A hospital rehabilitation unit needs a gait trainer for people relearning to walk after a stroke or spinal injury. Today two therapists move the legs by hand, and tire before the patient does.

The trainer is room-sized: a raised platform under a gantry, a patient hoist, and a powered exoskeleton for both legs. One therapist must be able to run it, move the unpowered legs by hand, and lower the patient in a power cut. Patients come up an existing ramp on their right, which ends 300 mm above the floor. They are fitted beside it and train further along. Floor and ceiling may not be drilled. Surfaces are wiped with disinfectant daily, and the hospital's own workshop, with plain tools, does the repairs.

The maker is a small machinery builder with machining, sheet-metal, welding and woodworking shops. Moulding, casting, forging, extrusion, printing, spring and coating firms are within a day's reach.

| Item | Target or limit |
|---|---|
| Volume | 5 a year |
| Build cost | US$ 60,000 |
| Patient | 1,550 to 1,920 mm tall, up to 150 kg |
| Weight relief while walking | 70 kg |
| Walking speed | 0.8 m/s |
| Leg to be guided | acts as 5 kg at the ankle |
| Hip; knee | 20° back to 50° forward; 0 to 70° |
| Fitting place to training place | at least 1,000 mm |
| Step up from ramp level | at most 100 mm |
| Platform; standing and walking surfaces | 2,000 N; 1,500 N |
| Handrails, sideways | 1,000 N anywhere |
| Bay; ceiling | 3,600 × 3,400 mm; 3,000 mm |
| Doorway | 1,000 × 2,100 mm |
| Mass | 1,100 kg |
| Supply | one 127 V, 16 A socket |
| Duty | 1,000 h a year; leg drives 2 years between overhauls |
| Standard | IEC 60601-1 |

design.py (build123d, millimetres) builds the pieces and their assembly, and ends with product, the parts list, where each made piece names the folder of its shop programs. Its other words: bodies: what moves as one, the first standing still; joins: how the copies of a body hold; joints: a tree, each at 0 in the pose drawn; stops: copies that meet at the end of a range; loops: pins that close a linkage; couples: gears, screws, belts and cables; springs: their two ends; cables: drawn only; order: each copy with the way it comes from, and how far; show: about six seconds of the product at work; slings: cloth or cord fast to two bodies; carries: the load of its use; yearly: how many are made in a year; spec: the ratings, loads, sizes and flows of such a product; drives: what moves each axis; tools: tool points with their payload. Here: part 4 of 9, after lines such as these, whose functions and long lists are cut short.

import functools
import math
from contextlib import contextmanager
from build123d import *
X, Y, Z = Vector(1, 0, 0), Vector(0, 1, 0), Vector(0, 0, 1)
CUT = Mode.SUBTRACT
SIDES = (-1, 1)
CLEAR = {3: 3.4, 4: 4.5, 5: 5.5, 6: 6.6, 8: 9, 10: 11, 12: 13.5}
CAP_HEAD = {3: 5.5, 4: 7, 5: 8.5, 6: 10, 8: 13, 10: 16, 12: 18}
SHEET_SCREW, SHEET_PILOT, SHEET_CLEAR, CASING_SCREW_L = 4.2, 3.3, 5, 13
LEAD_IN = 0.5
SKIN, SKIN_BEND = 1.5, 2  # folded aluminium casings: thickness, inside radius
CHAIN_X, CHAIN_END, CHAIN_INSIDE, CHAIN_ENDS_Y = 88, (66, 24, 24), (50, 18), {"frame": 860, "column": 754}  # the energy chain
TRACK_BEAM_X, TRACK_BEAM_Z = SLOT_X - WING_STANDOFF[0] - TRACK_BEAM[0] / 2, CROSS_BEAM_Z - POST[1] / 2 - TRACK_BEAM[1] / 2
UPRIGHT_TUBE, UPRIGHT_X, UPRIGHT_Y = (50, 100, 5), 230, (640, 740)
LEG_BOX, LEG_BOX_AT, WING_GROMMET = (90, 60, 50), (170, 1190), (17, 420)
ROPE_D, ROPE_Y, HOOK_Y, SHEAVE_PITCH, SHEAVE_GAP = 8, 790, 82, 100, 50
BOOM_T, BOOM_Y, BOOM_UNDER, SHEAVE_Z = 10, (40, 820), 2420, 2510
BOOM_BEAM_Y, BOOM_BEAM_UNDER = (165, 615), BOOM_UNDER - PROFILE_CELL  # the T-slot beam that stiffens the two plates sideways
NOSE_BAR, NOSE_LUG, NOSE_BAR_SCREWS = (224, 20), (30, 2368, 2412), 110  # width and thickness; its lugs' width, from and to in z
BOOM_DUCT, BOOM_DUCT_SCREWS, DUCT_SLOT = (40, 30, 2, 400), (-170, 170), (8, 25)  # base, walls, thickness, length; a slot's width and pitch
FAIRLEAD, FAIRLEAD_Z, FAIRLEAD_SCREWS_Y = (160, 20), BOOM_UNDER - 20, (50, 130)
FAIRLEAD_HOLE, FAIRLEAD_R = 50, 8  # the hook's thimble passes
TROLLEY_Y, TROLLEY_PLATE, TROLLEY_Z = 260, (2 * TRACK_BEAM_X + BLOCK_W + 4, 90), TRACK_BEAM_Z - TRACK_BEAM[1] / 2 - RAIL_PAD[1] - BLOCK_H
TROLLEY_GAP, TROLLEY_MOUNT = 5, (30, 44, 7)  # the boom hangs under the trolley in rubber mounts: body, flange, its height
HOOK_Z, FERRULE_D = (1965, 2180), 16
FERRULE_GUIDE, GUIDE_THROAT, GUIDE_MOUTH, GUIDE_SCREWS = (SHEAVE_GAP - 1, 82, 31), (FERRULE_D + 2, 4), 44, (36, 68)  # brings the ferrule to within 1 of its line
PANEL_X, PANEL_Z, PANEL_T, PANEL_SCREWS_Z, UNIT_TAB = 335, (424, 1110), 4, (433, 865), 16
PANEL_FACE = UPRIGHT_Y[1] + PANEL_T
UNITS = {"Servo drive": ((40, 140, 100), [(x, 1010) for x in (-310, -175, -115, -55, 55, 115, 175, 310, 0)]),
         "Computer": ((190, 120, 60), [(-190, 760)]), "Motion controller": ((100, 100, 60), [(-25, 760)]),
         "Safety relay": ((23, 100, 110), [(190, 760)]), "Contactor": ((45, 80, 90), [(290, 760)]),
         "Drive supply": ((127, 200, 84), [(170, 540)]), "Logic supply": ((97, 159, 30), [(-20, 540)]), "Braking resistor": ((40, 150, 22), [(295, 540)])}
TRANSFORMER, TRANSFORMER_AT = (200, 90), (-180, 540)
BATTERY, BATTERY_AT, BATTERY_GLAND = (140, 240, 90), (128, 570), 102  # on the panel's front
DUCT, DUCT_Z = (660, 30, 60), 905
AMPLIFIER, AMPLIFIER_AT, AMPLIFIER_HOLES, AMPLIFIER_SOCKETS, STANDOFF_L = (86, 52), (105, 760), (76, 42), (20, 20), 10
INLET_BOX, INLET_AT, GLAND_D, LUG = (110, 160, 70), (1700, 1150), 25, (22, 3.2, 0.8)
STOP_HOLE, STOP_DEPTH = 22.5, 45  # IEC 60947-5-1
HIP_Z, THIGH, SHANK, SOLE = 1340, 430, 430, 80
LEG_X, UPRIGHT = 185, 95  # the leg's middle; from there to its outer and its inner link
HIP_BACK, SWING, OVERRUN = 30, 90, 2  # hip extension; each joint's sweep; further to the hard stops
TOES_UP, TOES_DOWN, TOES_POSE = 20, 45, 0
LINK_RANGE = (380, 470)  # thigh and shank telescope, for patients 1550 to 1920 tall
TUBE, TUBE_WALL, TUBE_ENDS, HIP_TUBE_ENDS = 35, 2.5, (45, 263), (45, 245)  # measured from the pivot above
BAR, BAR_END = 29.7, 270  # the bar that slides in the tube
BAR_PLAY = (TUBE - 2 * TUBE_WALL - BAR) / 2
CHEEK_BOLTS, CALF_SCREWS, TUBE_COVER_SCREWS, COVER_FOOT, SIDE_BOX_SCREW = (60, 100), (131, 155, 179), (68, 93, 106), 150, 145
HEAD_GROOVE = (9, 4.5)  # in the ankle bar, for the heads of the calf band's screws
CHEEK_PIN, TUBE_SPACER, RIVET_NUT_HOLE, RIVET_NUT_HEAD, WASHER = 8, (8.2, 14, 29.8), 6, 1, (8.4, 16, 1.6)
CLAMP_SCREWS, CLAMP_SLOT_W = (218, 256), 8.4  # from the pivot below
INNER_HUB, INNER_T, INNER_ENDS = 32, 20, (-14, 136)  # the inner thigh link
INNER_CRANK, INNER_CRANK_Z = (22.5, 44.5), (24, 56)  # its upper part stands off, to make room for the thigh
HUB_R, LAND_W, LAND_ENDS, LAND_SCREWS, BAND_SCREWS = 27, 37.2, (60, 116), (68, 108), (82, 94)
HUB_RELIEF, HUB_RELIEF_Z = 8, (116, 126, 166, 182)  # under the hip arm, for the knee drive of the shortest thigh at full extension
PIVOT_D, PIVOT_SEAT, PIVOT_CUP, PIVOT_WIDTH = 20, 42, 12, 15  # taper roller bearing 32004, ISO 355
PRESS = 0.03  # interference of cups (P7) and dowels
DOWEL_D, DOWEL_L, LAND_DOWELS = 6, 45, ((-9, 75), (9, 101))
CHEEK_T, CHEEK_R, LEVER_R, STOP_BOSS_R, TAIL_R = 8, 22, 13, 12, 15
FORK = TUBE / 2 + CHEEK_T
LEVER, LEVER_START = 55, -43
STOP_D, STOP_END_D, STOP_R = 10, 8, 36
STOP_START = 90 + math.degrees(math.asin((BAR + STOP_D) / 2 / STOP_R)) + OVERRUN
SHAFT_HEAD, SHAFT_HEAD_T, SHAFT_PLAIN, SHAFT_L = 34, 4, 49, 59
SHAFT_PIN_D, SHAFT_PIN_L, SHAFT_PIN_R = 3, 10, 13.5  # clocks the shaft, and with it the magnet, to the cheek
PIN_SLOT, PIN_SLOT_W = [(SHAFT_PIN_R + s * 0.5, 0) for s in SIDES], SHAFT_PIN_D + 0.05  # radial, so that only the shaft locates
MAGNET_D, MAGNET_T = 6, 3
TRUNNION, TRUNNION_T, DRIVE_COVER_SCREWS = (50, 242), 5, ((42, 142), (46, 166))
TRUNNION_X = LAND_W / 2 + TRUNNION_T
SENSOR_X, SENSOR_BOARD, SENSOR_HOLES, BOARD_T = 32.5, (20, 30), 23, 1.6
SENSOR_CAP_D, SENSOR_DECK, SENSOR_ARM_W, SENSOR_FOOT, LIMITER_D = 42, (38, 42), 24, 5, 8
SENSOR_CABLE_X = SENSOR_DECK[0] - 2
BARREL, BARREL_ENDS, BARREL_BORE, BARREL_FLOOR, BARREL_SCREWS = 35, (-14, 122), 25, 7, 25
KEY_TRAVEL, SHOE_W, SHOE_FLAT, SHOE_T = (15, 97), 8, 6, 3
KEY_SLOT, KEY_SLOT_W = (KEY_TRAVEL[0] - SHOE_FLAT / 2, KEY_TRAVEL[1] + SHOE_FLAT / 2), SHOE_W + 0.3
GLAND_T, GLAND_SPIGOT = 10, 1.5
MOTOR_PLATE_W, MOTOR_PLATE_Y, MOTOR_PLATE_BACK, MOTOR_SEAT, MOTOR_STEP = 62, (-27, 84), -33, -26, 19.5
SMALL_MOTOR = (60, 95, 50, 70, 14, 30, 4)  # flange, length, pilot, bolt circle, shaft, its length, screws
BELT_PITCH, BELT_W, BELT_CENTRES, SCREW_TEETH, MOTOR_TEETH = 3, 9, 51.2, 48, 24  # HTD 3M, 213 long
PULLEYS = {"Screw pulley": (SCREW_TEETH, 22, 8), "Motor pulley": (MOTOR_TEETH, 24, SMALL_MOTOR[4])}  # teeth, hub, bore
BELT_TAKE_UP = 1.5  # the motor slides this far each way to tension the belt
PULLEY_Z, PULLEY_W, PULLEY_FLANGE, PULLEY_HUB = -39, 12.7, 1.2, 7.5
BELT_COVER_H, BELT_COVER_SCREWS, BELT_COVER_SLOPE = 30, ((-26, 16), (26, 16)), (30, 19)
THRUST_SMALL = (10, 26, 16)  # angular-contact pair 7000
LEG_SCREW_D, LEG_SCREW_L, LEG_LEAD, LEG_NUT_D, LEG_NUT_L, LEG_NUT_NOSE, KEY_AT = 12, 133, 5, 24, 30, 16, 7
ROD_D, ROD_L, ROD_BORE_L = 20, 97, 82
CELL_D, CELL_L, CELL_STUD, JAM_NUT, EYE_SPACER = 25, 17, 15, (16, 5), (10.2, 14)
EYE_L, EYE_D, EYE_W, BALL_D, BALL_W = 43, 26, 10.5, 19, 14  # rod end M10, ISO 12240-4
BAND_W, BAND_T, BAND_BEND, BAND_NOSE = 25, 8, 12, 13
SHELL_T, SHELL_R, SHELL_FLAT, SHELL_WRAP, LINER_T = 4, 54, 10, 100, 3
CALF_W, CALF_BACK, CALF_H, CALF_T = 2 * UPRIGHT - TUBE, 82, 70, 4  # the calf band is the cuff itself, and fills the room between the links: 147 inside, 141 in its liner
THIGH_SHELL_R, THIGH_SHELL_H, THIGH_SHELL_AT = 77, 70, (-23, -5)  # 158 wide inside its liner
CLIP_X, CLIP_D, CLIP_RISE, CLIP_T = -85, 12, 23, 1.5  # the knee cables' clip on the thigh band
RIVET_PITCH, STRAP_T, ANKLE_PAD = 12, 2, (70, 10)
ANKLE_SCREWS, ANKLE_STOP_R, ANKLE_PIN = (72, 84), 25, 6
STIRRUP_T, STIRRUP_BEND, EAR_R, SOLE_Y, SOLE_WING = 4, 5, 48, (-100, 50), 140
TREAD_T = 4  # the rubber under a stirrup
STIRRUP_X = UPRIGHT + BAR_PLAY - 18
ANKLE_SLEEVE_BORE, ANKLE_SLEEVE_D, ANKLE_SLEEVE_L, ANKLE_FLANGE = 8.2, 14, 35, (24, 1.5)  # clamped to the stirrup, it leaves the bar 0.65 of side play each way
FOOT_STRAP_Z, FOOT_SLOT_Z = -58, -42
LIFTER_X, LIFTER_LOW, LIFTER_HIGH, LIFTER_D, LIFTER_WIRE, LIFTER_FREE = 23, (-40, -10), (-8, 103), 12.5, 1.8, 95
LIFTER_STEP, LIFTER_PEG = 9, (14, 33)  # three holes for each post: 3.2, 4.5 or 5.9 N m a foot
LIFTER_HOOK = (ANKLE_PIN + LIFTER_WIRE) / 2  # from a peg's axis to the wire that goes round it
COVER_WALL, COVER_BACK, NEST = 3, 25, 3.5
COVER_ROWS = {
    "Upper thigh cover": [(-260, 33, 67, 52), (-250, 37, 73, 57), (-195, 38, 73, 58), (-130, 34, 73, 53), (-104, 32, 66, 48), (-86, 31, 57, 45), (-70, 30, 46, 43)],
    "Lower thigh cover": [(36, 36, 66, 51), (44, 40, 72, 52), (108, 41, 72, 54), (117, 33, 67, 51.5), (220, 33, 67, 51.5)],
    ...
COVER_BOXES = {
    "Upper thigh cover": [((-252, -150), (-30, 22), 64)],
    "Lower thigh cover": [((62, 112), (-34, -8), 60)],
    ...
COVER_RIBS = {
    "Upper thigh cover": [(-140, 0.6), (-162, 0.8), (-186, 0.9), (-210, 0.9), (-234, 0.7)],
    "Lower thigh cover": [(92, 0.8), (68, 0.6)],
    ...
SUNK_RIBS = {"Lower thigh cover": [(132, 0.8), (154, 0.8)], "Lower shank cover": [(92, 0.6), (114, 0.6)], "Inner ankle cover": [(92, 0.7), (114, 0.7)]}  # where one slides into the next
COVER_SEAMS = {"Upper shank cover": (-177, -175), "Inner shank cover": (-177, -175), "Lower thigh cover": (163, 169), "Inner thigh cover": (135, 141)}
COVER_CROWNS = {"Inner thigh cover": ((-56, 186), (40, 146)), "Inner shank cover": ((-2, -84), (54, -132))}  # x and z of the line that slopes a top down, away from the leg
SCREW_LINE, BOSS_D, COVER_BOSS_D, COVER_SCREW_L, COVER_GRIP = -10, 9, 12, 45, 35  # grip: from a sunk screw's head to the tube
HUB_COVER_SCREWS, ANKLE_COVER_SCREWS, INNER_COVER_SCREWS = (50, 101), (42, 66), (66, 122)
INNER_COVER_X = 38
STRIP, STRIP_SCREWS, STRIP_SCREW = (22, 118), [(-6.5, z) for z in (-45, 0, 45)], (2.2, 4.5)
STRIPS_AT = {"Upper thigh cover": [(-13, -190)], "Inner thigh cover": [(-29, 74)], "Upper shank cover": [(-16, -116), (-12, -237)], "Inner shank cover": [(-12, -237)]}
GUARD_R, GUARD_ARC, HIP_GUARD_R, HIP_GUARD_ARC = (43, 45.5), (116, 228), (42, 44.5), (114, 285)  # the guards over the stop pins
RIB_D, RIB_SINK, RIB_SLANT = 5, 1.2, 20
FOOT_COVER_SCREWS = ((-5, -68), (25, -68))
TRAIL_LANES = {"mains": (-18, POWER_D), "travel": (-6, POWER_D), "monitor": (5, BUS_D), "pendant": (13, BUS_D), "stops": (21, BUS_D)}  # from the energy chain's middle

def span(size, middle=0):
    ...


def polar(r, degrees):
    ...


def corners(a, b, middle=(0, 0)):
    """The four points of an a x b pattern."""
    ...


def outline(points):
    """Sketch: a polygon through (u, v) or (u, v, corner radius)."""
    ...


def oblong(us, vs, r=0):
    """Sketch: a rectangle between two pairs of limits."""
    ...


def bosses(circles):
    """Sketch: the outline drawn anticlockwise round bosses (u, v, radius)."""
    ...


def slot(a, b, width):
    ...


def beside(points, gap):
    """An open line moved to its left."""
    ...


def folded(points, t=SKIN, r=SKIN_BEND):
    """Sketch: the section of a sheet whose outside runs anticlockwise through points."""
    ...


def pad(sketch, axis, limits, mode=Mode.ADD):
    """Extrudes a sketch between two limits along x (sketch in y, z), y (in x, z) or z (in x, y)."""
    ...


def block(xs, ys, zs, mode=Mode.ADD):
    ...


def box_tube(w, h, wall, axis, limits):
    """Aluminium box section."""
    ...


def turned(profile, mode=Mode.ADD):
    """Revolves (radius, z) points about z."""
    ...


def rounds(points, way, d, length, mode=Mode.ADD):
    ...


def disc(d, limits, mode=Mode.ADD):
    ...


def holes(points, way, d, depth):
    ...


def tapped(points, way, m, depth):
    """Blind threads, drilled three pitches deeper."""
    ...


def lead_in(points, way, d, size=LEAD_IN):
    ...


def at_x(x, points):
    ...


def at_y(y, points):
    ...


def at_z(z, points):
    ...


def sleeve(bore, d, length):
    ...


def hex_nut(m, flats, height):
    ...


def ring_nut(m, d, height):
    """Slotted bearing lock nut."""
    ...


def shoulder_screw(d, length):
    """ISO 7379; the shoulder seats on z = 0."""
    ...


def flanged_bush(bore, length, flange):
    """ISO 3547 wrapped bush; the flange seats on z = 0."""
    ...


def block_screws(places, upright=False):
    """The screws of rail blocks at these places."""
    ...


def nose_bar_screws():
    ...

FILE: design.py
def make_nose_bar():
    """Closes the ends of the beam and of the cable ducts."""
    (w, t), (lug, low, high) = NOSE_BAR, NOSE_LUG
    half = [(w / 2 - lug, BOOM_BEAM_UNDER), (w / 2 - lug, low, 3), (w / 2, low, 6), (w / 2, high, 6), (w / 2 - lug, high, 3), (w / 2 - lug, FAIRLEAD_Z)]
    with BuildPart() as bar:
        pad(outline(half + [(-x, *rest) for x, *rest in half[::-1]]), "y", span(t))
        tapped([(x, 0, FAIRLEAD_Z) for x, _ in nose_bar_screws()], -Z, 5, 12)
    return bar.part


def make_boom_duct():
    """Slotted wiring duct; its base is z = 0."""
    (w, h, t, length), (gap, pitch) = BOOM_DUCT, DUCT_SLOT
    with BuildPart() as duct:
        block(span(w), span(length), (0, h))
        block(span(w - 2 * t), span(length), (t, h), CUT)
        with Locations((0, 0, h)), GridLocations(0, pitch, 1, length // pitch - 1):
            Box(w, gap, 2 * h - 6 * t, mode=CUT)
        holes([(0, y, 0) for y in BOOM_DUCT_SCREWS], Z, CLEAR[5], t)
    return duct.part


def boom_lines(ys):
    return [(x, y) for x in span(SHEAVE_GAP + BOOM_T) for y in ys]


def fairlead_blank():
    w, t = FAIRLEAD
    with BuildPart() as plate:
        pad(oblong(span(w), (BOOM_Y[0], BOOM_BEAM_Y[0] - 1), 12), "z", (0, t))
        holes([(0, HOOK_Y, 0)], Z, FAIRLEAD_HOLE, t)
        holes(at_z(0, boom_lines(FAIRLEAD_SCREWS_Y)), Z, CLEAR[5], t)
        holes(at_z(0, corners(*GUIDE_SCREWS, (0, HOOK_Y))), Z, 6, t)
        holes(at_z(0, nose_bar_screws()), Z, CLEAR[5], t)
        for x in span(NOSE_BAR_SCREWS):
            pad(slot((x, 70), (x, 115), 20), "z", (0, t), CUT)
    return plate.part


def make_fairlead():
    with BuildPart() as plate:
        add(fairlead_blank())
        fillet([e for e in plate.edges().filter_by(GeomType.CIRCLE) if math.isclose(e.radius, FAIRLEAD_HOLE / 2)], FAIRLEAD_R)
    return plate.part


def make_ferrule_guide():
    """A funnel that leads the rising hook's ferrule past its limit switch."""
    (w, d, h), (throat, land) = FERRULE_GUIDE, GUIDE_THROAT
    with BuildPart() as guide:
        pad(oblong(span(w), span(d), 3), "z", (0, h))
        turned([(0, 0), (GUIDE_MOUTH / 2, 0), (throat / 2, h - land, 8), (throat / 2, h - 1, 2), (throat / 2 + 1, h), (0, h)], CUT)
        holes(at_z(0, corners(*GUIDE_SCREWS)), Z, CLEAR[6], h)
    return guide.part


def make_trolley_plate():
    w, d = TROLLEY_PLATE
    with BuildPart() as plate:
        pad(oblong(span(w), span(d), 5), "z", (-BOOM_T, 0))
        holes(at_z(0, block_screws([(x, 0) for x in span(2 * TRACK_BEAM_X)], True)), -Z, CLEAR[5], BOOM_T)
        holes(at_z(0, boom_lines([0])), -Z, TROLLEY_MOUNT[0], BOOM_T)
    return plate.part


def make_trolley_mount():
    """Takes up what the gantry's rails stray from the deck's; its screw sets the height."""
    body, flange, height = TROLLEY_MOUNT
    with BuildPart() as mount:
        disc(body, (-BOOM_T, 0))
        disc(flange, (0, height))
        disc(6.2, (-BOOM_T, height), CUT)
    return mount.part


def make_hook():
    """Ferrule, thimble, swivel and snap hook; the rope enters at z = 0."""
    length = HOOK_Z[1] - HOOK_Z[0]
    with BuildPart() as hook:
        disc(FERRULE_D, (-22, 0))
        disc(14, (-95, -68))
        for (top, a), (low, b) in (((-26, 9), (-58, 14)), ((-102, 13), (22 - length, 22))):
            pad(bosses([(0, top, a), (0, low, b)]), "y", span(8))
            pad(bosses([(0, top - 2, a - 7), (0, low, b - 8)]), "y", span(16), CUT)
    return hook.part


# ---------------------------------------------------------------- electrics

def panel_unit(w, h, d):
    """A cased unit with a fixing tab above and below; it stands on y = 0."""
    with BuildPart() as unit:
        pad(oblong(span(w), span(h), 2), "y", (0, d))
        block(span(min(w, 30)), (0, 2), span(h + 2 * UNIT_TAB))
        holes([(0, 0, z) for z in span(h + UNIT_TAB)], Y, CLEAR[4], 2)
    return unit.part


def make_servo_drive():
    return panel_unit(*UNITS["Servo drive"][0])


def make_computer():
    return panel_unit(*UNITS["Computer"][0])

def make_motion_controller():
    return panel_unit(*UNITS["Motion controller"][0])


def make_safety_relay():
    return panel_unit(*UNITS["Safety relay"][0])


def make_contactor():
    return panel_unit(*UNITS["Contactor"][0])


def make_drive_supply():
    return panel_unit(*UNITS["Drive supply"][0])


def make_logic_supply():
    return panel_unit(*UNITS["Logic supply"][0])


def make_buffer_battery():
    with BuildPart() as pack:
        add(panel_unit(*BATTERY))
        rounds([(0, 0, BATTERY_GLAND)], -Y, GLAND_D, PANEL_T + 12)
    return pack.part


def battery_screws():
    return [(BATTERY_AT[0], z) for z in span(BATTERY[1] + UNIT_TAB, BATTERY_AT[1])]


def make_braking_resistor():
    return panel_unit(*UNITS["Braking resistor"][0])


def make_leg_junction_box():
    return panel_unit(*LEG_BOX)


def make_inlet_box():
    w, h, d = INLET_BOX
    with BuildPart() as box:
        add(panel_unit(w, h, d))
        rounds([(0, 0, 0)], -Y, GLAND_D, 12)
        block(span(24), (d, d + 6), span(32, 30))  # the mains switch
        block(span(30), span(22, d / 2), (-h / 2, 20 - h / 2), CUT)  # appliance inlet, IEC 60320 C20
    return box.part


def make_terminal_rail():
    return panel_unit(DUCT[1], DUCT[0] - 2 * UNIT_TAB, DUCT[2])


def make_transformer():
    d, h = TRANSFORMER
    with BuildPart() as toroid:
        turned([(CLEAR[8] / 2, 0), (d / 2, 0, 10), (d / 2, h, 25), (CLEAR[8] / 2, h)])
    return toroid.part


def unit_screws(name):
    (_, h, _), places = UNITS[name]
    return [(x, v) for x, z in places for v in span(h + UNIT_TAB, z)]


def make_electrical_panel():
    with BuildPart() as panel:
        pad(oblong(span(2 * PANEL_X), PANEL_Z, 5), "y", (UPRIGHT_Y[1], PANEL_FACE))
        for d, points in ((CLEAR[5], [(s * UPRIGHT_X, z) for s in SIDES for z in PANEL_SCREWS_Z]), (CLEAR[8], [TRANSFORMER_AT]), (4.2, corners(*AMPLIFIER_HOLES, AMPLIFIER_AT)),
                          (4, [p for name in UNITS for p in unit_screws(name)] + [(x, DUCT_Z) for x in span(DUCT[0] - UNIT_TAB)] + battery_screws()), (GLAND_D + 0.5, [(BATTERY_AT[0], BATTERY_AT[1] + BATTERY_GLAND)])):
            holes(at_y(PANEL_FACE, points), -Y, d, PANEL_T)
    return panel.part


def make_earth_lug():
    """Its barrel points along +x."""
    reach, height, t = LUG
    with BuildPart() as lug:
        pad(bosses([(0, 0, 5), (reach - 6, 0, 2.5)]), "z", (0, t))
        rounds([(reach, 0, height)], -X, 2 * height - 0.4, 12)
        disc(5.3, (0, t), CUT)
    return lug.part


def chain_screws(x, y):
    return [(u, y) for u in span((CHAIN_END[0] + CHAIN_INSIDE[0]) / 2, x)]


def make_chain_end():
    """An end bracket of the energy chain, with the comb that grips the cables."""
    w, d, h = CHAIN_END
    with BuildPart() as bracket:
        block(span(w), span(d), span(h))
        block(span(CHAIN_INSIDE[0]), (-d / 2, 0), span(CHAIN_INSIDE[1]), CUT)
        for x, size in TRAIL_LANES.values():
            holes([(x, 0, 0)], Y, size, d)
        holes(at_z(-h / 2, chain_screws(0, 0)), Z, CLEAR[4], h)
        for x, y in chain_screws(0, 0):
            block(span(10, x), span(10, y), (h / 4, h / 2), CUT)
    return bracket.part


def make_standoff():
    return sleeve(3, 4.2, STANDOFF_L)


def make_amplifier_board():
    with BuildPart() as board:
        pad(oblong(span(AMPLIFIER[0]), span(AMPLIFIER[1])), "z", (0, BOARD_T))
        holes(at_z(0, corners(*AMPLIFIER_HOLES)), Z, 3.2, BOARD_T)
    return board.part


def make_stop_button():
    with BuildPart() as body:
        disc(29.5, (0, 11))
        disc(22, (-STOP_DEPTH, 20))
        turned([(0, 20), (20, 20), (20, 36, 6), (0, 39)])
    return body.part


def make_stop_button_nut():
    return ring_nut(22, 29, 6)


# ---------------------------------------------------------------- linear actuator

def servo_stator(flange, length, pilot, circle, shaft, shaft_l, m):
    """Square-flange servo motor; the flange lies on z = 0 and the shaft points to +z."""
    h, notch = flange / 2, flange / 2 - circle / 8 ** 0.5 + CAP_HEAD[m] / 2 + 1
    with BuildPart() as motor:
        pad(oblong(span(flange), span(flange), 3), "z", (-length, 0))
        with Locations(*at_z(-7, corners(flange, flange))):
            Box(2 * notch, 2 * notch, length, align=(Align.CENTER, Align.CENTER, Align.MAX), mode=CUT)
        disc(pilot - 0.04, (0, 3))
        holes(at_z(0, motor_bolts(circle)), -Z, CLEAR[m], 7)
        disc(shaft + 0.1, (10 - length, 3), CUT)
        disc(h + 1, (-0.6 * length - 0.1, -11.9), CUT)  # air gap
    return motor.part


def servo_rotor(flange, length, pilot, circle, shaft, shaft_l, m):
    with BuildPart() as rotor:
        disc(shaft, (11 - length, shaft_l))
        disc(flange / 2, (-0.6 * length, -12))
    return rotor.part


def motor_bolts(circle):
    return [polar(circle / 2, a) for a in (45, 135, 225, 315)]


def bearing_ring(bore, d, width, outer):
    race = (d - bore) / 6
    with BuildPart() as ring:
        if outer:
            add(sleeve(bore + 2 * race + 0.1, d, width))
            disc(bore + 3 * race + 0.1, span(width / 2 + 0.1, width / 2), CUT)
        else:
            add(sleeve(bore, bore + 2 * race, width))
            turned([(bore / 2 + race, width / 4), (bore / 2 + 1.5 * race, width / 4), (bore / 2 + 1.5 * race, 0.75 * width), (bore / 2 + race, 0.75 * width)])
    return ring.part


def make_leg_motor():
    return servo_stator(*SMALL_MOTOR)


def make_leg_motor_rotor():
    with BuildPart() as rotor:
        add(servo_rotor(*SMALL_MOTOR))
        block(span(1, SMALL_MOTOR[4] / 2), span(8), (6, SMALL_MOTOR[5]), CUT)  # flat for the pulley's set screw
    return rotor.part


def make_small_thrust_outer():
    return bearing_ring(*THRUST_SMALL, True)


def make_small_thrust_inner():
    return bearing_ring(*THRUST_SMALL, False)


def make_barrel():
    back, nose = BARREL_ENDS
    with BuildPart() as barrel:
        block(span(BARREL), span(BARREL), BARREL_ENDS)
        disc(BARREL_BORE, (BARREL_FLOOR, nose), CUT)
        disc(LEG_SCREW_D + 1, BARREL_ENDS, CUT)
        disc(20, (back, back + 1), CUT)  # clears the bearing's inner ring
        lead_in([(0, 0, nose)], -Z, BARREL_BORE)
        tapped(at_z(back, corners(BARREL_SCREWS, BARREL_SCREWS)), Z, 4, 12)
        tapped(at_z(nose, corners(BARREL_SCREWS, BARREL_SCREWS)), -Z, 4, 12)
        holes([(-BARREL / 2, 0, 0)], X, 6, BARREL)  # M6 for the trunnions
        pad(slot((0, KEY_SLOT[0]), (0, KEY_SLOT[1]), KEY_SLOT_W), "y", (-BARREL / 2, -10), CUT)
    return barrel.part


def make_key_shoe():
    """Runs in the barrel's slot and keeps the ball nut from turning."""
    with BuildPart() as shoe:
        pad(slot(*[(0, v) for v in span(SHOE_FLAT)], SHOE_W), "z", (0, SHOE_T))
        disc(CLEAR[3], (0, SHOE_T), CUT)
    return shoe.part


def make_rod_gland():
    with BuildPart() as gland:
        pad(oblong(span(BARREL), span(BARREL), 2), "z", (0, GLAND_T))
        disc(BARREL_BORE - 0.1, (-GLAND_SPIGOT, 0))
        disc(ROD_D, (-GLAND_SPIGOT, GLAND_T), CUT)
        disc(ROD_D + 5, (GLAND_T - 3, GLAND_T), CUT)  # wiper seat
        lead_in([(0, 0, -GLAND_SPIGOT)], Z, ROD_D)
        holes(at_z(0, corners(BARREL_SCREWS, BARREL_SCREWS)), Z, CLEAR[4], GLAND_T)
    return gland.part


def make_rod_wiper():
    return sleeve(ROD_D - 0.08, ROD_D + 5, 3)


def motor_slots():
    return [[(u, y) for y in span(2 * BELT_TAKE_UP, v + BELT_CENTRES)] for u, v in motor_bolts(SMALL_MOTOR[3])]


def make_motor_plate():
    front, back = BARREL_ENDS[0], MOTOR_PLATE_BACK
    with BuildPart() as plate:
        pad(oblong(span(MOTOR_PLATE_W), MOTOR_PLATE_Y, 6), "z", (back, front))
        block(span(MOTOR_PLATE_W), (MOTOR_STEP, MOTOR_PLATE_Y[1]), (MOTOR_SEAT, front), CUT)
        disc(THRUST_SMALL[1], (front - THRUST_SMALL[2], front), CUT)
        disc(21, (back, front), CUT)
        lead_in([(0, 0, front)], -Z, THRUST_SMALL[1])
        holes([(0, BELT_CENTRES, back)], Z, SMALL_MOTOR[2] + 2 * BELT_TAKE_UP, front - back)
        lead_in([(0, BELT_CENTRES, MOTOR_SEAT)], -Z, SMALL_MOTOR[2] + 2 * BELT_TAKE_UP)
        for ends in motor_slots():
            pad(slot(*ends, CLEAR[4]), "z", (back, front), CUT)
        holes(at_z(back, corners(BARREL_SCREWS, BARREL_SCREWS)), Z, CLEAR[4], front - back)
        tapped(at_z(back, BELT_COVER_SCREWS), Z, 3, 7)
    return plate.part


def make_belt_cover():
    (front, back), (run, drop), h, wall = MOTOR_PLATE_Y, BELT_COVER_SLOPE, BELT_COVER_H, 2
    line = [(front, 0), (front, -h), (back - run, -h), (back, drop - h), (back, 0)]
    with BuildPart() as hollow:
        pad(oblong(span(MOTOR_PLATE_W - 2 * wall), (front + wall, back - wall), 4), "z", (-h, 0))
        pad(outline(beside(line, wall)), "x", span(MOTOR_PLATE_W), Mode.INTERSECT)
    with BuildPart() as cover:
        pad(oblong(span(MOTOR_PLATE_W), MOTOR_PLATE_Y, 6), "z", (-h, 0))
        pad(outline(line), "x", span(MOTOR_PLATE_W), Mode.INTERSECT)
        add(hollow.part, mode=CUT)
        rounds(at_z(0, BELT_COVER_SCREWS), -Z, 7.5, h)
        holes(at_z(0, BELT_COVER_SCREWS), -Z, CLEAR[3], h)
    return cover.part


def make_leg_screw():
    """Its shoulder lies on z = 0."""
    with BuildPart() as screw:
        disc(LEG_SCREW_D, (0, LEG_SCREW_L))
        disc(THRUST_SMALL[0], (-25, 0))
        disc(8, (-45, -25))
        block((3.5, 5), span(8), (-45, -30), CUT)  # flat for the pulley's set screw
    return screw.part


def make_leg_ball_nut():
    with BuildPart() as nut:
        disc(LEG_NUT_D, (0, LEG_NUT_L))
        disc(LEG_NUT_NOSE, (LEG_NUT_L, LEG_NUT_L + 8))
        disc(LEG_SCREW_D + 0.2, (0, LEG_NUT_L + 8), CUT)
        block(span(10), (-LEG_NUT_D, 0.5 - LEG_NUT_D / 2), (0, 2 * KEY_AT), CUT)
        holes([(0, 0, KEY_AT)], -Y, 3, LEG_NUT_D / 2)
    return nut.part


def make_small_lock_nut():
    return ring_nut(10, 18, 8)


def make_push_rod():
    r, nose = ROD_D / 2 - 0.04, LEG_NUT_NOSE / 2
    with BuildPart() as rod:
        turned([(0, 0), (r - LEAD_IN, 0), (r, LEAD_IN), (r, ROD_L - 1), (r - 1, ROD_L), (0, ROD_L)])
        disc(2 * nose, (0, 10), CUT)  # M16 x 1 for the ball nut's nose
        disc(2 * nose - 1, (0, ROD_BORE_L), CUT)
        disc(10, (ROD_BORE_L, ROD_L), CUT)  # M10 for the load cell
    return rod.part


def make_load_cell():
    with BuildPart() as cell:
        disc(CELL_D, (0, CELL_L))
        chamfer(cell.edges().filter_by(GeomType.CIRCLE), 1.5)
        disc(10, (-CELL_STUD, CELL_L + CELL_STUD))
    return cell.part


def make_jam_nut():
    """ISO 4035 M10; locks the rod end square to its pin."""
    return hex_nut(10, *JAM_NUT)


def make_rod_end():
    with BuildPart() as eye:
        rounds([(-EYE_W / 2, 0, 0)], X, EYE_D, EYE_W)
        turned([(0, -EYE_L), (7.5, -EYE_L), (7.5, -18), (5, -11), (0, -11)])
        with BuildSketch(Plane.XY.offset(-EYE_L)):
            RegularPolygon(8.5, 6, major_radius=False)
        extrude(amount=6.5)
        Sphere(BALL_D / 2 + 0.03, rotation=(0, 90, 0), mode=CUT)
        disc(10, (-EYE_L, 20 - EYE_L), CUT)
    return eye.part


def make_rod_end_ball():
    with BuildPart() as ball:
        Sphere(BALL_D / 2)
        Box(BALL_D + 1, BALL_D + 1, BALL_W, mode=Mode.INTERSECT)
        disc(10, span(BALL_W), CUT)
    return ball.part


def pitch_radius(teeth):
    return teeth * BELT_PITCH / math.tau


def pulley(teeth, hub, bore, flanges):
    """HTD 3M pulley; its toothed face is centred on z = 0, the hub lies above."""
    tip = pitch_radius(teeth) - 0.38
    with BuildPart() as wheel:
        with BuildSketch():
            Circle(tip)
            with PolarLocations(tip - 0.3, teeth):
                Circle(0.95, mode=CUT)
        extrude(amount=PULLEY_W / 2, both=True)
        for s in flanges:
            disc(2 * tip + 5, (s * PULLEY_W / 2, s * (PULLEY_W / 2 - PULLEY_FLANGE)))
        disc(hub, (PULLEY_W / 2, PULLEY_W / 2 + PULLEY_HUB))
        disc(bore, span(3 * PULLEY_W), CUT)
        holes([(0, 0, (PULLEY_W + PULLEY_HUB) / 2)], X, 4, hub)
    return wheel.part


def make_screw_pulley():
    return pulley(*PULLEYS["Screw pulley"], ())


def make_motor_pulley():
    return pulley(*PULLEYS["Motor pulley"], SIDES)


def make_set_screw():
    """ISO 4026 M4 x 5."""
    with BuildPart() as screw:
        turned([(0, -5), (1.3, -5), (2, -4.3), (2, 0), (0, 0)])
        with BuildSketch():
            RegularPolygon(1, 6, major_radius=False)
        extrude(amount=-2, mode=CUT)
    return screw.part


def make_belt():
    loop = lambda out: bosses([(0, 0, pitch_radius(SCREW_TEETH) + out), (0, BELT_CENTRES, pitch_radius(MOTOR_TEETH) + out)])
    with BuildPart() as belt:
        pad(loop(0.8), "z", span(BELT_W))
        pad(loop(-0.38), "z", span(BELT_W), CUT)
    return belt.part


# ---------------------------------------------------------------- joint module

def make_joint_hub():
    h, last = BAR / 2, STOP_START + SWING + OVERRUN
    stop_face = lambda r: tuple(a + b for a, b in zip(polar(r, last), polar(STOP_D / 2, last + 90)))
    with BuildPart() as hub:
        with BuildSketch(Plane.YZ) as side:
            Circle(HUB_R)
            Rectangle(BAR, BAR_END, align=(Align.CENTER, Align.MIN))
            Polygon(stop_face(10), stop_face(STOP_R + 5), polar(STOP_R + 5, last + 25), polar(HUB_R - 3, last + 65), align=None)  # the flexion stop
            fillet([v for v in side.vertices() if abs(math.hypot(v.X, v.Y) - HUB_R) < 0.01 and abs(v.Y) > 1], 6)
            chamfer(side.vertices().group_by(Axis.Y)[-1], 1.5)
        extrude(amount=h, both=True)
        block(span(LAND_W), span(BAR), LAND_ENDS)
        pad(outline(list(zip((-h, HUB_RELIEF - h, HUB_RELIEF - h, -h), HUB_RELIEF_Z, (0, 8, 8, 0)))), "x", span(BAR), CUT)
        holes([(-h, 0, 0)], X, PIVOT_SEAT - 5, BAR)
        for s in SIDES:
            holes([(s * (TUBE / 2 - PIVOT_WIDTH), 0, 0)], X * s, PIVOT_SEAT - PRESS, PIVOT_WIDTH)
            lead_in([(s * h, 0, 0)], X * -s, PIVOT_SEAT - PRESS)
        for d, heights in ((6, LAND_SCREWS), (CLEAR[5], BAND_SCREWS), (8, CLAMP_SCREWS), (18, [196])):
            holes([(-LAND_W / 2, 0, z) for z in heights], X, d, LAND_W)
        holes(at_x(-LAND_W / 2, LAND_DOWELS), X, DOWEL_D - PRESS, LAND_W)
        tapped([(s * SCREW_LINE, -h, z) for s in SIDES for z in HUB_COVER_SCREWS], Y, 4, 9.5)
    return hub.part


def cheek(link_angle):
    """One side of a fork: it carries the pivot, the lever pin, the stop pin and the next link's tube."""
    lever, stop, bolts = polar(LEVER, LEVER_START), polar(STOP_R, STOP_START), [polar(r, link_angle) for r in CHEEK_BOLTS]
    rim = [(*lever, LEVER_R), (0, 0, CHEEK_R), (*stop, STOP_BOSS_R), (*bolts[-1], TAIL_R)]
    with BuildPart() as plate:
        pad(bosses(rim), "x", span(CHEEK_T))
        for d, points in ((PIVOT_D, [(0, 0)]), (10.2, [lever]), (STOP_END_D, [stop]), (CHEEK_PIN, bolts), (SHAFT_PIN_D - PRESS, [(SHAFT_PIN_R, 0)])):
            holes(at_x(-CHEEK_T / 2, points), X, d, CHEEK_T)
    return plate.part


def make_hip_cheek():
    return cheek(180 - HIP_BACK)


def make_knee_cheek():
    return cheek(270)


def make_inner_cheek():
    with BuildPart() as plate:
        pad(bosses([(0, 0, 18), (0, -CHEEK_BOLTS[-1], TAIL_R)]), "x", span(CHEEK_T))
        holes([(-CHEEK_T / 2, 0, 0)], X, 10, CHEEK_T)
        holes([(-CHEEK_T / 2, 0, -r) for r in CHEEK_BOLTS], X, CHEEK_PIN, CHEEK_T)
    return plate.part


def make_pivot_shaft():
    r, head = PIVOT_D / 2, SHAFT_HEAD / 2
    with BuildPart() as shaft:
        turned([(0, -SHAFT_L), (r - 1, -SHAFT_L), (r - 0.01, 1 - SHAFT_L), (r - 0.01, 0), (head, 0), (head, SHAFT_HEAD_T - LEAD_IN), (head - LEAD_IN, SHAFT_HEAD_T), (0, SHAFT_HEAD_T)])
        disc(MAGNET_D + 0.1, (SHAFT_HEAD_T - MAGNET_T, SHAFT_HEAD_T), CUT)
        pad(slot(*PIN_SLOT, PIN_SLOT_W), "z", (0, SHAFT_HEAD_T), CUT)
    return shaft.part


def make_shaft_pin():
    return dowel(SHAFT_PIN_D, SHAFT_PIN_L)


def make_pivot_cup():
    with BuildPart() as cup:
        turned([(16.55, 0), (PIVOT_SEAT / 2, 0), (PIVOT_SEAT / 2, PIVOT_CUP), (19.55, PIVOT_CUP)])
    return cup.part


def make_pivot_cone():
    with BuildPart() as cone:
        turned([(PIVOT_D / 2, 0), (14, 0), (14, 1), (16.75, 1), (19.5, PIVOT_CUP + 0.05), (20.6, PIVOT_CUP + 0.05), (20.6, PIVOT_CUP + 0.6), (15, PIVOT_CUP + 1.5), (15, PIVOT_WIDTH), (PIVOT_D / 2, PIVOT_WIDTH)])
    return cone.part


def make_pivot_nut():
    return ring_nut(PIVOT_D, 32, 6)


def make_magnet():
    return sleeve(2, MAGNET_D, MAGNET_T)


def make_stop_pin():
    end, r = STOP_END_D / 2 - 0.02, STOP_D / 2
    half = [(r, TUBE / 2), (end, TUBE / 2), (end, FORK - 1), (end - LEAD_IN, FORK - LEAD_IN), (0, FORK - LEAD_IN)]
    with BuildPart() as pin:
        turned([(u, -v) for u, v in half[::-1]] + half)
    return pin.part


def make_eye_spacer():
    return sleeve(*EYE_SPACER, (TUBE - BALL_W) / 2)


def make_trunnion_plate():
    (u, v), (low, high), h = TRUNNION, LAND_ENDS, BAR / 2
    with BuildPart() as plate:
        pad(outline([(-h, low, 3), (0.5, low, 5), (27, low + 21, 20), (u + 14, high + 30, 30), (u + 14, v + 11, 10), (u - 12, v + 11, 10), (h + 6, high, 5), (-h, high, 3)]), "x", span(TRUNNION_T))
        for d, points in ((10, [TRUNNION]), (DOWEL_D, LAND_DOWELS), (4, DRIVE_COVER_SCREWS), (CLEAR[6], [(0, z) for z in LAND_SCREWS]), (CLEAR[5], [(0, z) for z in BAND_SCREWS])):
            holes(at_x(-TRUNNION_T / 2, points), X, d, TRUNNION_T)
    return plate.part


def make_trunnion_bush():
    return flanged_bush(8, 5.5, 15)


def make_trunnion_screw():
    return shoulder_screw(8, 10)


def make_encoder_arm():
    """Bridges the cheek and holds the angle sensor over the shaft's magnet."""
    under, top = SENSOR_DECK
    riser = BAND_SCREWS[0] - 4.5
    posts = [(SENSOR_X + BOARD_T, 0, z) for z in span(SENSOR_HOLES)]
    with BuildPart() as arm:
        block(SENSOR_DECK, span(SENSOR_ARM_W), (0, riser))
        block((TRUNNION_X, top), span(SENSOR_ARM_W), (riser - 4, riser))
        block((TRUNNION_X, TRUNNION_X + SENSOR_FOOT), span(SENSOR_ARM_W), (riser, BAND_SCREWS[1] + 7))
        for s in SIDES:
            pad(outline([(TRUNNION_X + SENSOR_FOOT, riser), (top, riser), (TRUNNION_X + SENSOR_FOOT, BAND_SCREWS[1] + 7)]), "y", (s * SENSOR_ARM_W / 2, s * (SENSOR_ARM_W / 2 - 3)))
        rounds([(top, 0, 0)], -X, SENSOR_CAP_D, top - FORK - 1.5)
        holes([(under, 0, 0)], -X, SENSOR_CAP_D - 4, under - FORK)
        rounds(posts, X, 5, under - SENSOR_X)
        holes(posts, X, 1.7, 5.9)
        holes([(under, 0, 0)], X, 8, top - under)  # socket
        holes([(SENSOR_CABLE_X, 0, 0)], Y, 3, SENSOR_CAP_D)  # side cable ways
        holes([(SENSOR_CABLE_X, 0, 0)], -Y, 3, SENSOR_CAP_D)
        holes([(TRUNNION_X, 0, z) for z in BAND_SCREWS], X, LIMITER_D, SENSOR_FOOT)
    return arm.part


def make_compression_limiter():
    return sleeve(CLEAR[5], LIMITER_D, SENSOR_FOOT)


def make_encoder_board():
    with BuildPart() as board:
        pad(oblong(span(SENSOR_BOARD[0]), span(SENSOR_BOARD[1])), "z", (0, BOARD_T))
        holes([(0, y, 0) for y in span(SENSOR_HOLES)], Z, 2.2, BOARD_T)
    return board.part


def make_encoder_plug():
    with BuildPart() as plug:
        turned([(0, -4), (3.98, -4), (3.98, 0), (7, 0), (7, 4), (6, 4), (6, 28), (4, 34), (0, 34)])
    return plug.part


# ---------------------------------------------------------------- links, cuffs and foot

def clamp_slot():
    """Its ends stop the upper screw at the shortest link, and the lower one at the longest."""
    play = (CLAMP_SLOT_W - 8) / 2
    return (0, CLAMP_SCREWS[0] - LINK_RANGE[1] + play), (0, CLAMP_SCREWS[1] - LINK_RANGE[0] - play)


def make_link_tube():
    with BuildPart() as tube:
        box_tube(TUBE, TUBE, TUBE_WALL, "z", [-r for r in TUBE_ENDS])
        holes([(-TUBE / 2, 0, -r) for r in CHEEK_BOLTS], X, CHEEK_PIN, TUBE)
        holes([(-TUBE / 2, 0, -r) for r in CALF_SCREWS], X, CLEAR[4], TUBE_WALL)  # the screws' heads pass through the slot
        holes([(SCREW_LINE, -TUBE / 2, -r) for r in TUBE_COVER_SCREWS], Y, RIVET_NUT_HOLE, TUBE)
        pad(slot(*clamp_slot(), CLAMP_SLOT_W), "x", (0, TUBE / 2), CUT)
    return tube.part


def make_hip_tube():
    with BuildPart() as tube:
        box_tube(TUBE, TUBE, TUBE_WALL, "z", [-r for r in HIP_TUBE_ENDS])
        holes([(TUBE / 2, 0, z) for z in [-r for r in CHEEK_BOLTS] + [r - THIGH for r in CLAMP_SCREWS]], -X, CLEAR[8], TUBE_WALL)
        holes([(SCREW_LINE, -TUBE / 2, -SIDE_BOX_SCREW)], Y, RIVET_NUT_HOLE, TUBE)
    return tube.part


def make_inner_thigh_link():
    h, (low, top), (near, far), (first, last) = INNER_HUB / 2, INNER_ENDS, INNER_CRANK, INNER_CRANK_Z
    with BuildPart() as link:
        pad(outline([(-h, low, 3), (h, low, 3), (h, first - 2, 5), (far, last - 10, 10), (far, top, 3), (near, top, 3), (near, last, 5), (-h, first, 10)]), "y", span(INNER_T))
        holes([(-h, 0, 0)], X, 12, INNER_HUB)
        holes([(near, 0, z) for z in BAND_SCREWS], X, CLEAR[5], far - near)
        holes([(INNER_COVER_X + SCREW_LINE, -INNER_T / 2, z) for z in INNER_COVER_SCREWS], Y, 4, INNER_T)
    return link.part


def make_cheek_pin():
    return shoulder_screw(CHEEK_PIN, 50)


def make_tube_spacer():
    return sleeve(*TUBE_SPACER)


def make_clamp_washer():
    """ISO 7089 M8."""
    return sleeve(*WASHER)


def make_rivet_nut():
    with BuildPart() as nut:
        disc(9, (0, RIVET_NUT_HEAD))
        disc(RIVET_NUT_HOLE, (-10, 0))
        disc(4, (-10, 0), CUT)
        disc(4.7, (-5.5, RIVET_NUT_HEAD), CUT)
    return nut.part


def make_knee_bush():
    return flanged_bush(10, 7, 18)


def make_knee_pin():
    return shoulder_screw(10, 50)


def head_groove():
    return (0, LINK_RANGE[0] - CALF_SCREWS[-1] - 1), (0, BAR_END)


def make_ankle_bar():
    h = BAR / 2
    with BuildPart() as bar:
        pad(outline([(-h, -h, 14), (h, -h, 14), (h, BAR_END, 2), (-h, BAR_END, 2)]), "x", span(BAR))
        for d, heights in ((ANKLE_SLEEVE_D + 2, [0]), (ANKLE_PIN - PRESS, [ANKLE_STOP_R]), (CLEAR[5], ANKLE_SCREWS), (8, CLAMP_SCREWS), (18, (135, 158, 181))):
            holes([(-h, 0, z) for z in heights], X, d, BAR)
        for s in SIDES:
            lead_in([(s * h, 0, 0)], X * -s, ANKLE_SLEEVE_D + 2)
            pad(slot(*head_groove(), HEAD_GROOVE[0]), "x", (s * (h - HEAD_GROOVE[1]), s * h), CUT)
        tapped([(s * SCREW_LINE, -h, z) for s in SIDES for z in ANKLE_COVER_SCREWS], Y, 4, 9.5)
        holes([(-h, LIFTER_HIGH[0], LIFTER_HIGH[1] + k * LIFTER_STEP) for k in (-1, 0, 1)], X, 5, BAR)
    return bar.part


def make_ankle_bush():
    return flanged_bush(ANKLE_SLEEVE_D, 12, 22)


def make_ankle_sleeve():
    (flange, t), r, bore = ANKLE_FLANGE, ANKLE_SLEEVE_D / 2 - 0.02, ANKLE_SLEEVE_BORE / 2
    with BuildPart() as pivot:
        turned([(bore, 0), (flange / 2, 0), (flange / 2, t), (r, t), (r, ANKLE_SLEEVE_L - LEAD_IN), (r - LEAD_IN, ANKLE_SLEEVE_L), (bore, ANKLE_SLEEVE_L)])
    return pivot.part


def dowel(d, length):
    """ISO 2338, or ISO 8734 if hardened."""
    with BuildPart() as pin:
        disc(d, (0, length))
        chamfer(pin.edges().filter_by(GeomType.CIRCLE), d / 10)
    return pin.part


def make_hub_dowel():
    return dowel(DOWEL_D, DOWEL_L)


def make_ankle_stop():
    return dowel(ANKLE_PIN, 20)


def make_lifter_post():
    return shoulder_screw(6, 16)


def make_lifter_peg():
    d, length = LIFTER_PEG
    return sleeve(5, d, length)


def make_lifter_spring():
    between_pegs = (Vector(LIFTER_HIGH) - Vector(LIFTER_LOW).rotate(Axis.Z, -TOES_POSE)).length
    with BuildPart() as spring:
        add(sleeve(LIFTER_D - 2 * LIFTER_WIRE, LIFTER_D, between_pegs + 2 * LIFTER_HOOK))
        holes([(0, -LIFTER_D / 2, LIFTER_HOOK + z) for z in (0, between_pegs)], Y, ANKLE_PIN, LIFTER_D)  # the eyes of its hooks
    return spring.part


def sole_outline():
    heel, (toe, back) = STIRRUP_X - 12, SOLE_Y
    half = [(SOLE_WING, toe, 5), (SOLE_WING, -50, 5), (heel, -50, 5), (heel, back, 15)]
    return outline(half + [(-x, y, r) for x, y, r in half[::-1]])


def sole_screws():
    return [(s * (UPRIGHT + x), y) for s in SIDES for x, y in FOOT_COVER_SCREWS]


def make_stirrup_tread():
    """Grips the foot plate, and keeps the screw heads off it."""
    with BuildPart() as tread:
        pad(sole_outline(), "z", (-TREAD_T, 0))
        holes(at_z(0, sole_screws()), -Z, CLEAR[10], TREAD_T)
    return tread.part


def make_stirrup():
    low, t = -SOLE - STIRRUP_T, STIRRUP_T
    with BuildPart() as stirrup:
        pad(folded([(-STIRRUP_X, EAR_R), (-STIRRUP_X, low), (STIRRUP_X, low), (STIRRUP_X, EAR_R)], t, STIRRUP_BEND), "y", span(2 * EAR_R))
        pad(outline([(-30, low), (30, low), (30, 36, 20), (-EAR_R, 36, 30), (-EAR_R, -15, 15), (-30, -45, 15)]), "x", span(2 * STIRRUP_X), Mode.INTERSECT)
        pad(sole_outline(), "z", (low, -SOLE))
        holes([(-STIRRUP_X, 0, 0)], X, ANKLE_SLEEVE_BORE, 2 * STIRRUP_X)
        holes(at_x(-STIRRUP_X, [LIFTER_LOW]), X, CLEAR[5], 2 * STIRRUP_X)
        holes([(-STIRRUP_X, y, FOOT_STRAP_Z) for y in span(RIVET_PITCH)], X, 4.1, 2 * STIRRUP_X)
        pad(slot(*[(y, FOOT_SLOT_Z) for y in span(BAND_W - 2)], 5), "x", span(2 * STIRRUP_X), CUT)  # the foot strap doubles back through it
        with BuildSketch(Plane.YZ):
            with BuildLine(mode=Mode.PRIVATE):
                track = CenterArc((0, 0), ANKLE_STOP_R, 90 - TOES_DOWN + 0.4, TOES_DOWN + TOES_UP - 0.8)
            SlotArc(track, ANKLE_PIN + 0.4)
        extrude(amount=STIRRUP_X, both=True, mode=CUT)
        holes(at_z(low, sole_screws()), Z, SHEET_CLEAR, t)
    return stirrup.part


def band_back(r=SHELL_R, at=(0, 0)):
    return at[1] + r + SHELL_T + BAND_T


def cuff_band(inner, outer, r=SHELL_R, at=(0, 0), clips=(), fixing=4.1):
    """Joins the two links behind the leg; inner and outer are its faces on them."""
    back = band_back(r, at)
    with BuildPart() as band:
        pad(folded([(outer, -BAND_NOSE), (outer, back), (-inner, back), (-inner, -BAND_NOSE)], BAND_T, BAND_BEND), "z", span(BAND_W))
        holes([(-inner, 0, z) for z in span(BAND_SCREWS[1] - BAND_SCREWS[0])], X, 5, inner + outer)
        holes([(at[0], back, z) for z in span(RIVET_PITCH)], -Y, fixing, BAND_T)
        for x in clips:
            holes([(x, back, 0)], -Y, 4, BAND_T)
    return band.part


def make_thigh_band():
    return cuff_band(UPRIGHT + INNER_CRANK[0], UPRIGHT - TRUNNION_X, THIGH_SHELL_R, THIGH_SHELL_AT, [CLIP_X], fixing=4)


def calf_layer(inset, t, hole):
    """A U that is round but for the flat under its rivets."""
    w, back = CALF_W / 2 - inset, CALF_BACK - inset
    pad(folded([(w, -BAND_NOSE), (w, back), (-w, back), (-w, -BAND_NOSE)], t, w - t - SHELL_FLAT / 2), "z", span(CALF_H))
    holes([(0, back, z) for z in span(RIVET_PITCH)], -Y, hole, t)


def make_calf_band():
    with BuildPart() as band:
        calf_layer(0, CALF_T, 4.1)
        holes([(-CALF_W / 2, 0, r - CALF_SCREWS[1]) for r in CALF_SCREWS], X, 4, CALF_W)
    return band.part


def make_ankle_band():
    return cuff_band(UPRIGHT + BAR_PLAY - BAR / 2, UPRIGHT + BAR_PLAY - BAR / 2)


def cuff_layer(r, t, hole, height):
    with BuildPart() as layer:
        with BuildSketch(Plane.YZ.offset(SHELL_FLAT / 2)):
            with Locations((r + t / 2, 0)):
                Rectangle(t, height)
        revolve(axis=Axis((SHELL_FLAT / 2, 0, 0), -Z), revolution_arc=SHELL_WRAP)
        mirror(about=Plane.YZ)
        block(span(SHELL_FLAT), (r, r + t), span(height))
        holes([(0, r, z) for z in span(RIVET_PITCH)], Y, hole, t)
    return layer.part


def make_cuff_liner():
    with BuildPart() as liner:
        calf_layer(CALF_T, LINER_T, 8)
    return liner.part


def make_thigh_shell():
    return cuff_layer(THIGH_SHELL_R, SHELL_T, 4.2, THIGH_SHELL_H)


def make_thigh_liner():
    return cuff_layer(THIGH_SHELL_R - LINER_T, LINER_T, 8, THIGH_SHELL_H)


def make_cable_clip():
    with BuildPart() as clip:
        block(span(10), (0, CLIP_T), (-6, CLIP_RISE))
        rounds([(-5, CLIP_D / 2 + CLIP_T, CLIP_RISE)], X, CLIP_D + 2 * CLIP_T - 0.5, 10)
        holes([(-5, CLIP_D / 2 + CLIP_T, CLIP_RISE)], X, CLIP_D, 10)
        holes([(0, 0, 0)], Y, CLEAR[4], CLIP_T)
    return clip.part

def make_cuff_strap():
    with BuildPart() as strap:
        block((-12, 30), (0, STRAP_T), span(BAND_W))
        rounds([(26, 12.5, -BAND_W / 2)], Z, 24, BAND_W)
        holes([(0, 0, z) for z in span(RIVET_PITCH)], Y, 4.1, STRAP_T)
    return strap.part


def make_ankle_pad():
    w, t = ANKLE_PAD
    with BuildPart() as cushion:
        pad(oblong(span(w), span(BAND_W), 5), "y", (-t, 0))
        pad(slot(*[(0, z) for z in span(RIVET_PITCH)], 8), "y", (-t, 0), CUT)
    return cushion.part


def make_stirrup_rivet():
    return solid_rivet(STIRRUP_T + STRAP_T)


def solid_rivet(grip):
    with BuildPart() as rivet:
        turned([(0, 2.4), (2, 1.8), (3.5, 0), (2, 0), (2, -grip), (3.5, -grip), (2, -grip - 1.8), (0, -grip - 2.4)])
    return rivet.part


# ---------------------------------------------------------------- leg housings

def cover_line(near, front, far, inset):
    """A housing's outside with its corner radii, from the leg's side round the front and over a step to the far side."""
    line = beside([(-near, 18 - front), (-near, -front), (min(5, far - 42), -front), (far - 16, 11 - front), (far - 14, 18 - front), (far, 27 - front), (far, COVER_BACK)], inset)
    return [(*point, r and r - inset) for point, r in zip(line, (0, 9, 20, 0, 0, 12, 0))]


def cover_row(name, z):
    rows = COVER_ROWS[name]
    low, high = next(pair for pair in zip(rows, rows[1:]) if z <= pair[1][0])
    return [a + (b - a) * (z - low[0]) / (high[0] - low[0]) for a, b in zip(low[1:], high[1:])]


def cover_body(name, inset, room=False):
    """The solid inside a housing's skin; as a room it runs out past the skin's ends and edges."""
    rows, sections = COVER_ROWS[name], []
    for z, *reach in [(rows[0][0] - 1, *rows[0][1:]), *rows, (rows[-1][0] + 1, *rows[-1][1:])] if room else rows:
        line = cover_line(*reach, inset)
        (near, lip, _), far = line[0], line[-1][0]
        shut = [*line, (far, 2 * COVER_BACK), (-UPRIGHT, 2 * COVER_BACK), (-UPRIGHT, lip)] if room else [*line[1:], (near, COVER_BACK)]
        sections.append(outline(shut).outer_wire().moved(Pos(0, 0, z)))
    return Solid.make_loft(sections, ruled=True)


def cover_rib(name, inset, z, share):
    """A round bar that lies aslant on the front facet."""
    def on_facet(height, along):
        a, b = (Vector(x, y, height) for x, y, _ in cover_line(*cover_row(name, height), inset)[2:4])
        return a + (b - a) * along
    ends = span(share * 0.9, 0.5)
    rise = (on_facet(z, ends[1]) - on_facet(z, ends[0])).length * math.tan(math.radians(RIB_SLANT))
    a, b = map(on_facet, span(rise, z), ends)
    return Solid.make_cylinder(RIB_D / 2, (b - a).length, Plane(a, z_dir=b - a))


def housing(name, screw_heights, seat, inset=0, feet=()):
    """Lofts a housing with its boxes, ribs and seam, and hollows it round the bosses that stand on the link."""
    add(cover_body(name, inset))
    for zs, ys, top in COVER_BOXES.get(name, ()):
        rim = lambda x, bevel: oblong((ys[0] + bevel, ys[1] - bevel), (zs[0] + bevel, zs[1] - 2 * bevel), 3).moved(Plane.YZ.offset(x).location)
        loft([rim(TUBE, 0), rim(top - 5, 0), rim(top, 4)], ruled=True)
    add([cover_rib(name, inset, *rib) for rib in COVER_RIBS[name]])
    for rib in SUNK_RIBS.get(name, ()):
        add(cover_rib(name, inset + RIB_SINK - RIB_D / 2, *rib), mode=CUT)
    if name in COVER_SEAMS:
        low, high = COVER_SEAMS[name]
        add(Solid.make_box(2 * UPRIGHT, UPRIGHT - 32, high - low, Plane((-UPRIGHT, -UPRIGHT, low))) - cover_body(name, inset + RIB_SINK, room=True), mode=CUT)
    posts = [Solid.make_cylinder(COVER_BOSS_D / 2, UPRIGHT, Plane((SCREW_LINE, -y, z), z_dir=-Y)) for y, heights in ((seat, screw_heights), (TUBE / 2, feet)) for z in heights]
    add(cover_body(name, inset + COVER_WALL, room=True) - posts, mode=CUT)
    if name in COVER_CROWNS:
        near, far = COVER_CROWNS[name]
        pad(outline([near, far, (far[0], near[1])]), "y", span(2 * UPRIGHT), CUT)
    holes([(SCREW_LINE, -seat, z) for z in screw_heights], -Y, CLEAR[4], UPRIGHT)
    holes([(SCREW_LINE, -seat - cover_grip(inset), z) for z in screw_heights], -Y, 8, UPRIGHT)
    for u, middle in STRIPS_AT.get(name, ()):
        holes([(u + x, -cover_row(name, middle)[1], middle + z) for x, z in STRIP_SCREWS], Y, 1.7, COVER_WALL)


def cover_grip(inset):
    """From a sunk screw's head to the foot of its boss."""
    return COVER_GRIP + (1.5 if inset else -RIVET_NUT_HEAD)


def make_cover_strip():
    with BuildPart() as strip:
        pad(oblong(span(STRIP[0]), span(STRIP[1]), 2), "y", (-SKIN, 0))
        holes(at_y(0, STRIP_SCREWS), -Y, 2.6, SKIN)
    return strip.part


def guard_arc(radii, angles):
    """A curved wall between a joint's cheeks."""
    (inner, outer), (first, last) = radii, angles
    middle = (inner + outer) / 2
    track = Edge.make_three_point_arc(*[polar(middle, a) for a in (first, (first + last) / 2, last)])
    pad(Face(Wire([track]).offset_2d((outer - inner) / 2)), "x", span(TUBE - 3))


def make_hip_guard():
    h, z = BAR / 2, HUB_COVER_SCREWS[0]
    with BuildPart() as guard:
        guard_arc(HIP_GUARD_R, HIP_GUARD_ARC)
        block(span(TUBE - 3), (-h - COVER_WALL, -h), (z - 11, z + 6))
        holes([(s * SCREW_LINE, -h, z) for s in SIDES], -Y, CLEAR[4], COVER_WALL)
    return guard.part


def clamp_hatch():
    """The slot through which the length clamp is reached"""
    (_, first), last = clamp_slot()
    pad(slot((0, first - 12), last, 12), "x", (TUBE, UPRIGHT), CUT)


def tube_housing(name, screws_at):
    with BuildPart() as cover:
        housing(name, [-r for r in screws_at], TUBE / 2 + RIVET_NUT_HEAD, feet=[-COVER_FOOT])
        clamp_hatch()
    return cover.part


def ankle_housing(name):
    with BuildPart() as cover:
        housing(name, ANKLE_COVER_SCREWS, BAR / 2, NEST)
    return cover.part


def make_upper_thigh_cover_left():
    return tube_housing("Upper thigh cover", TUBE_COVER_SCREWS[1:])
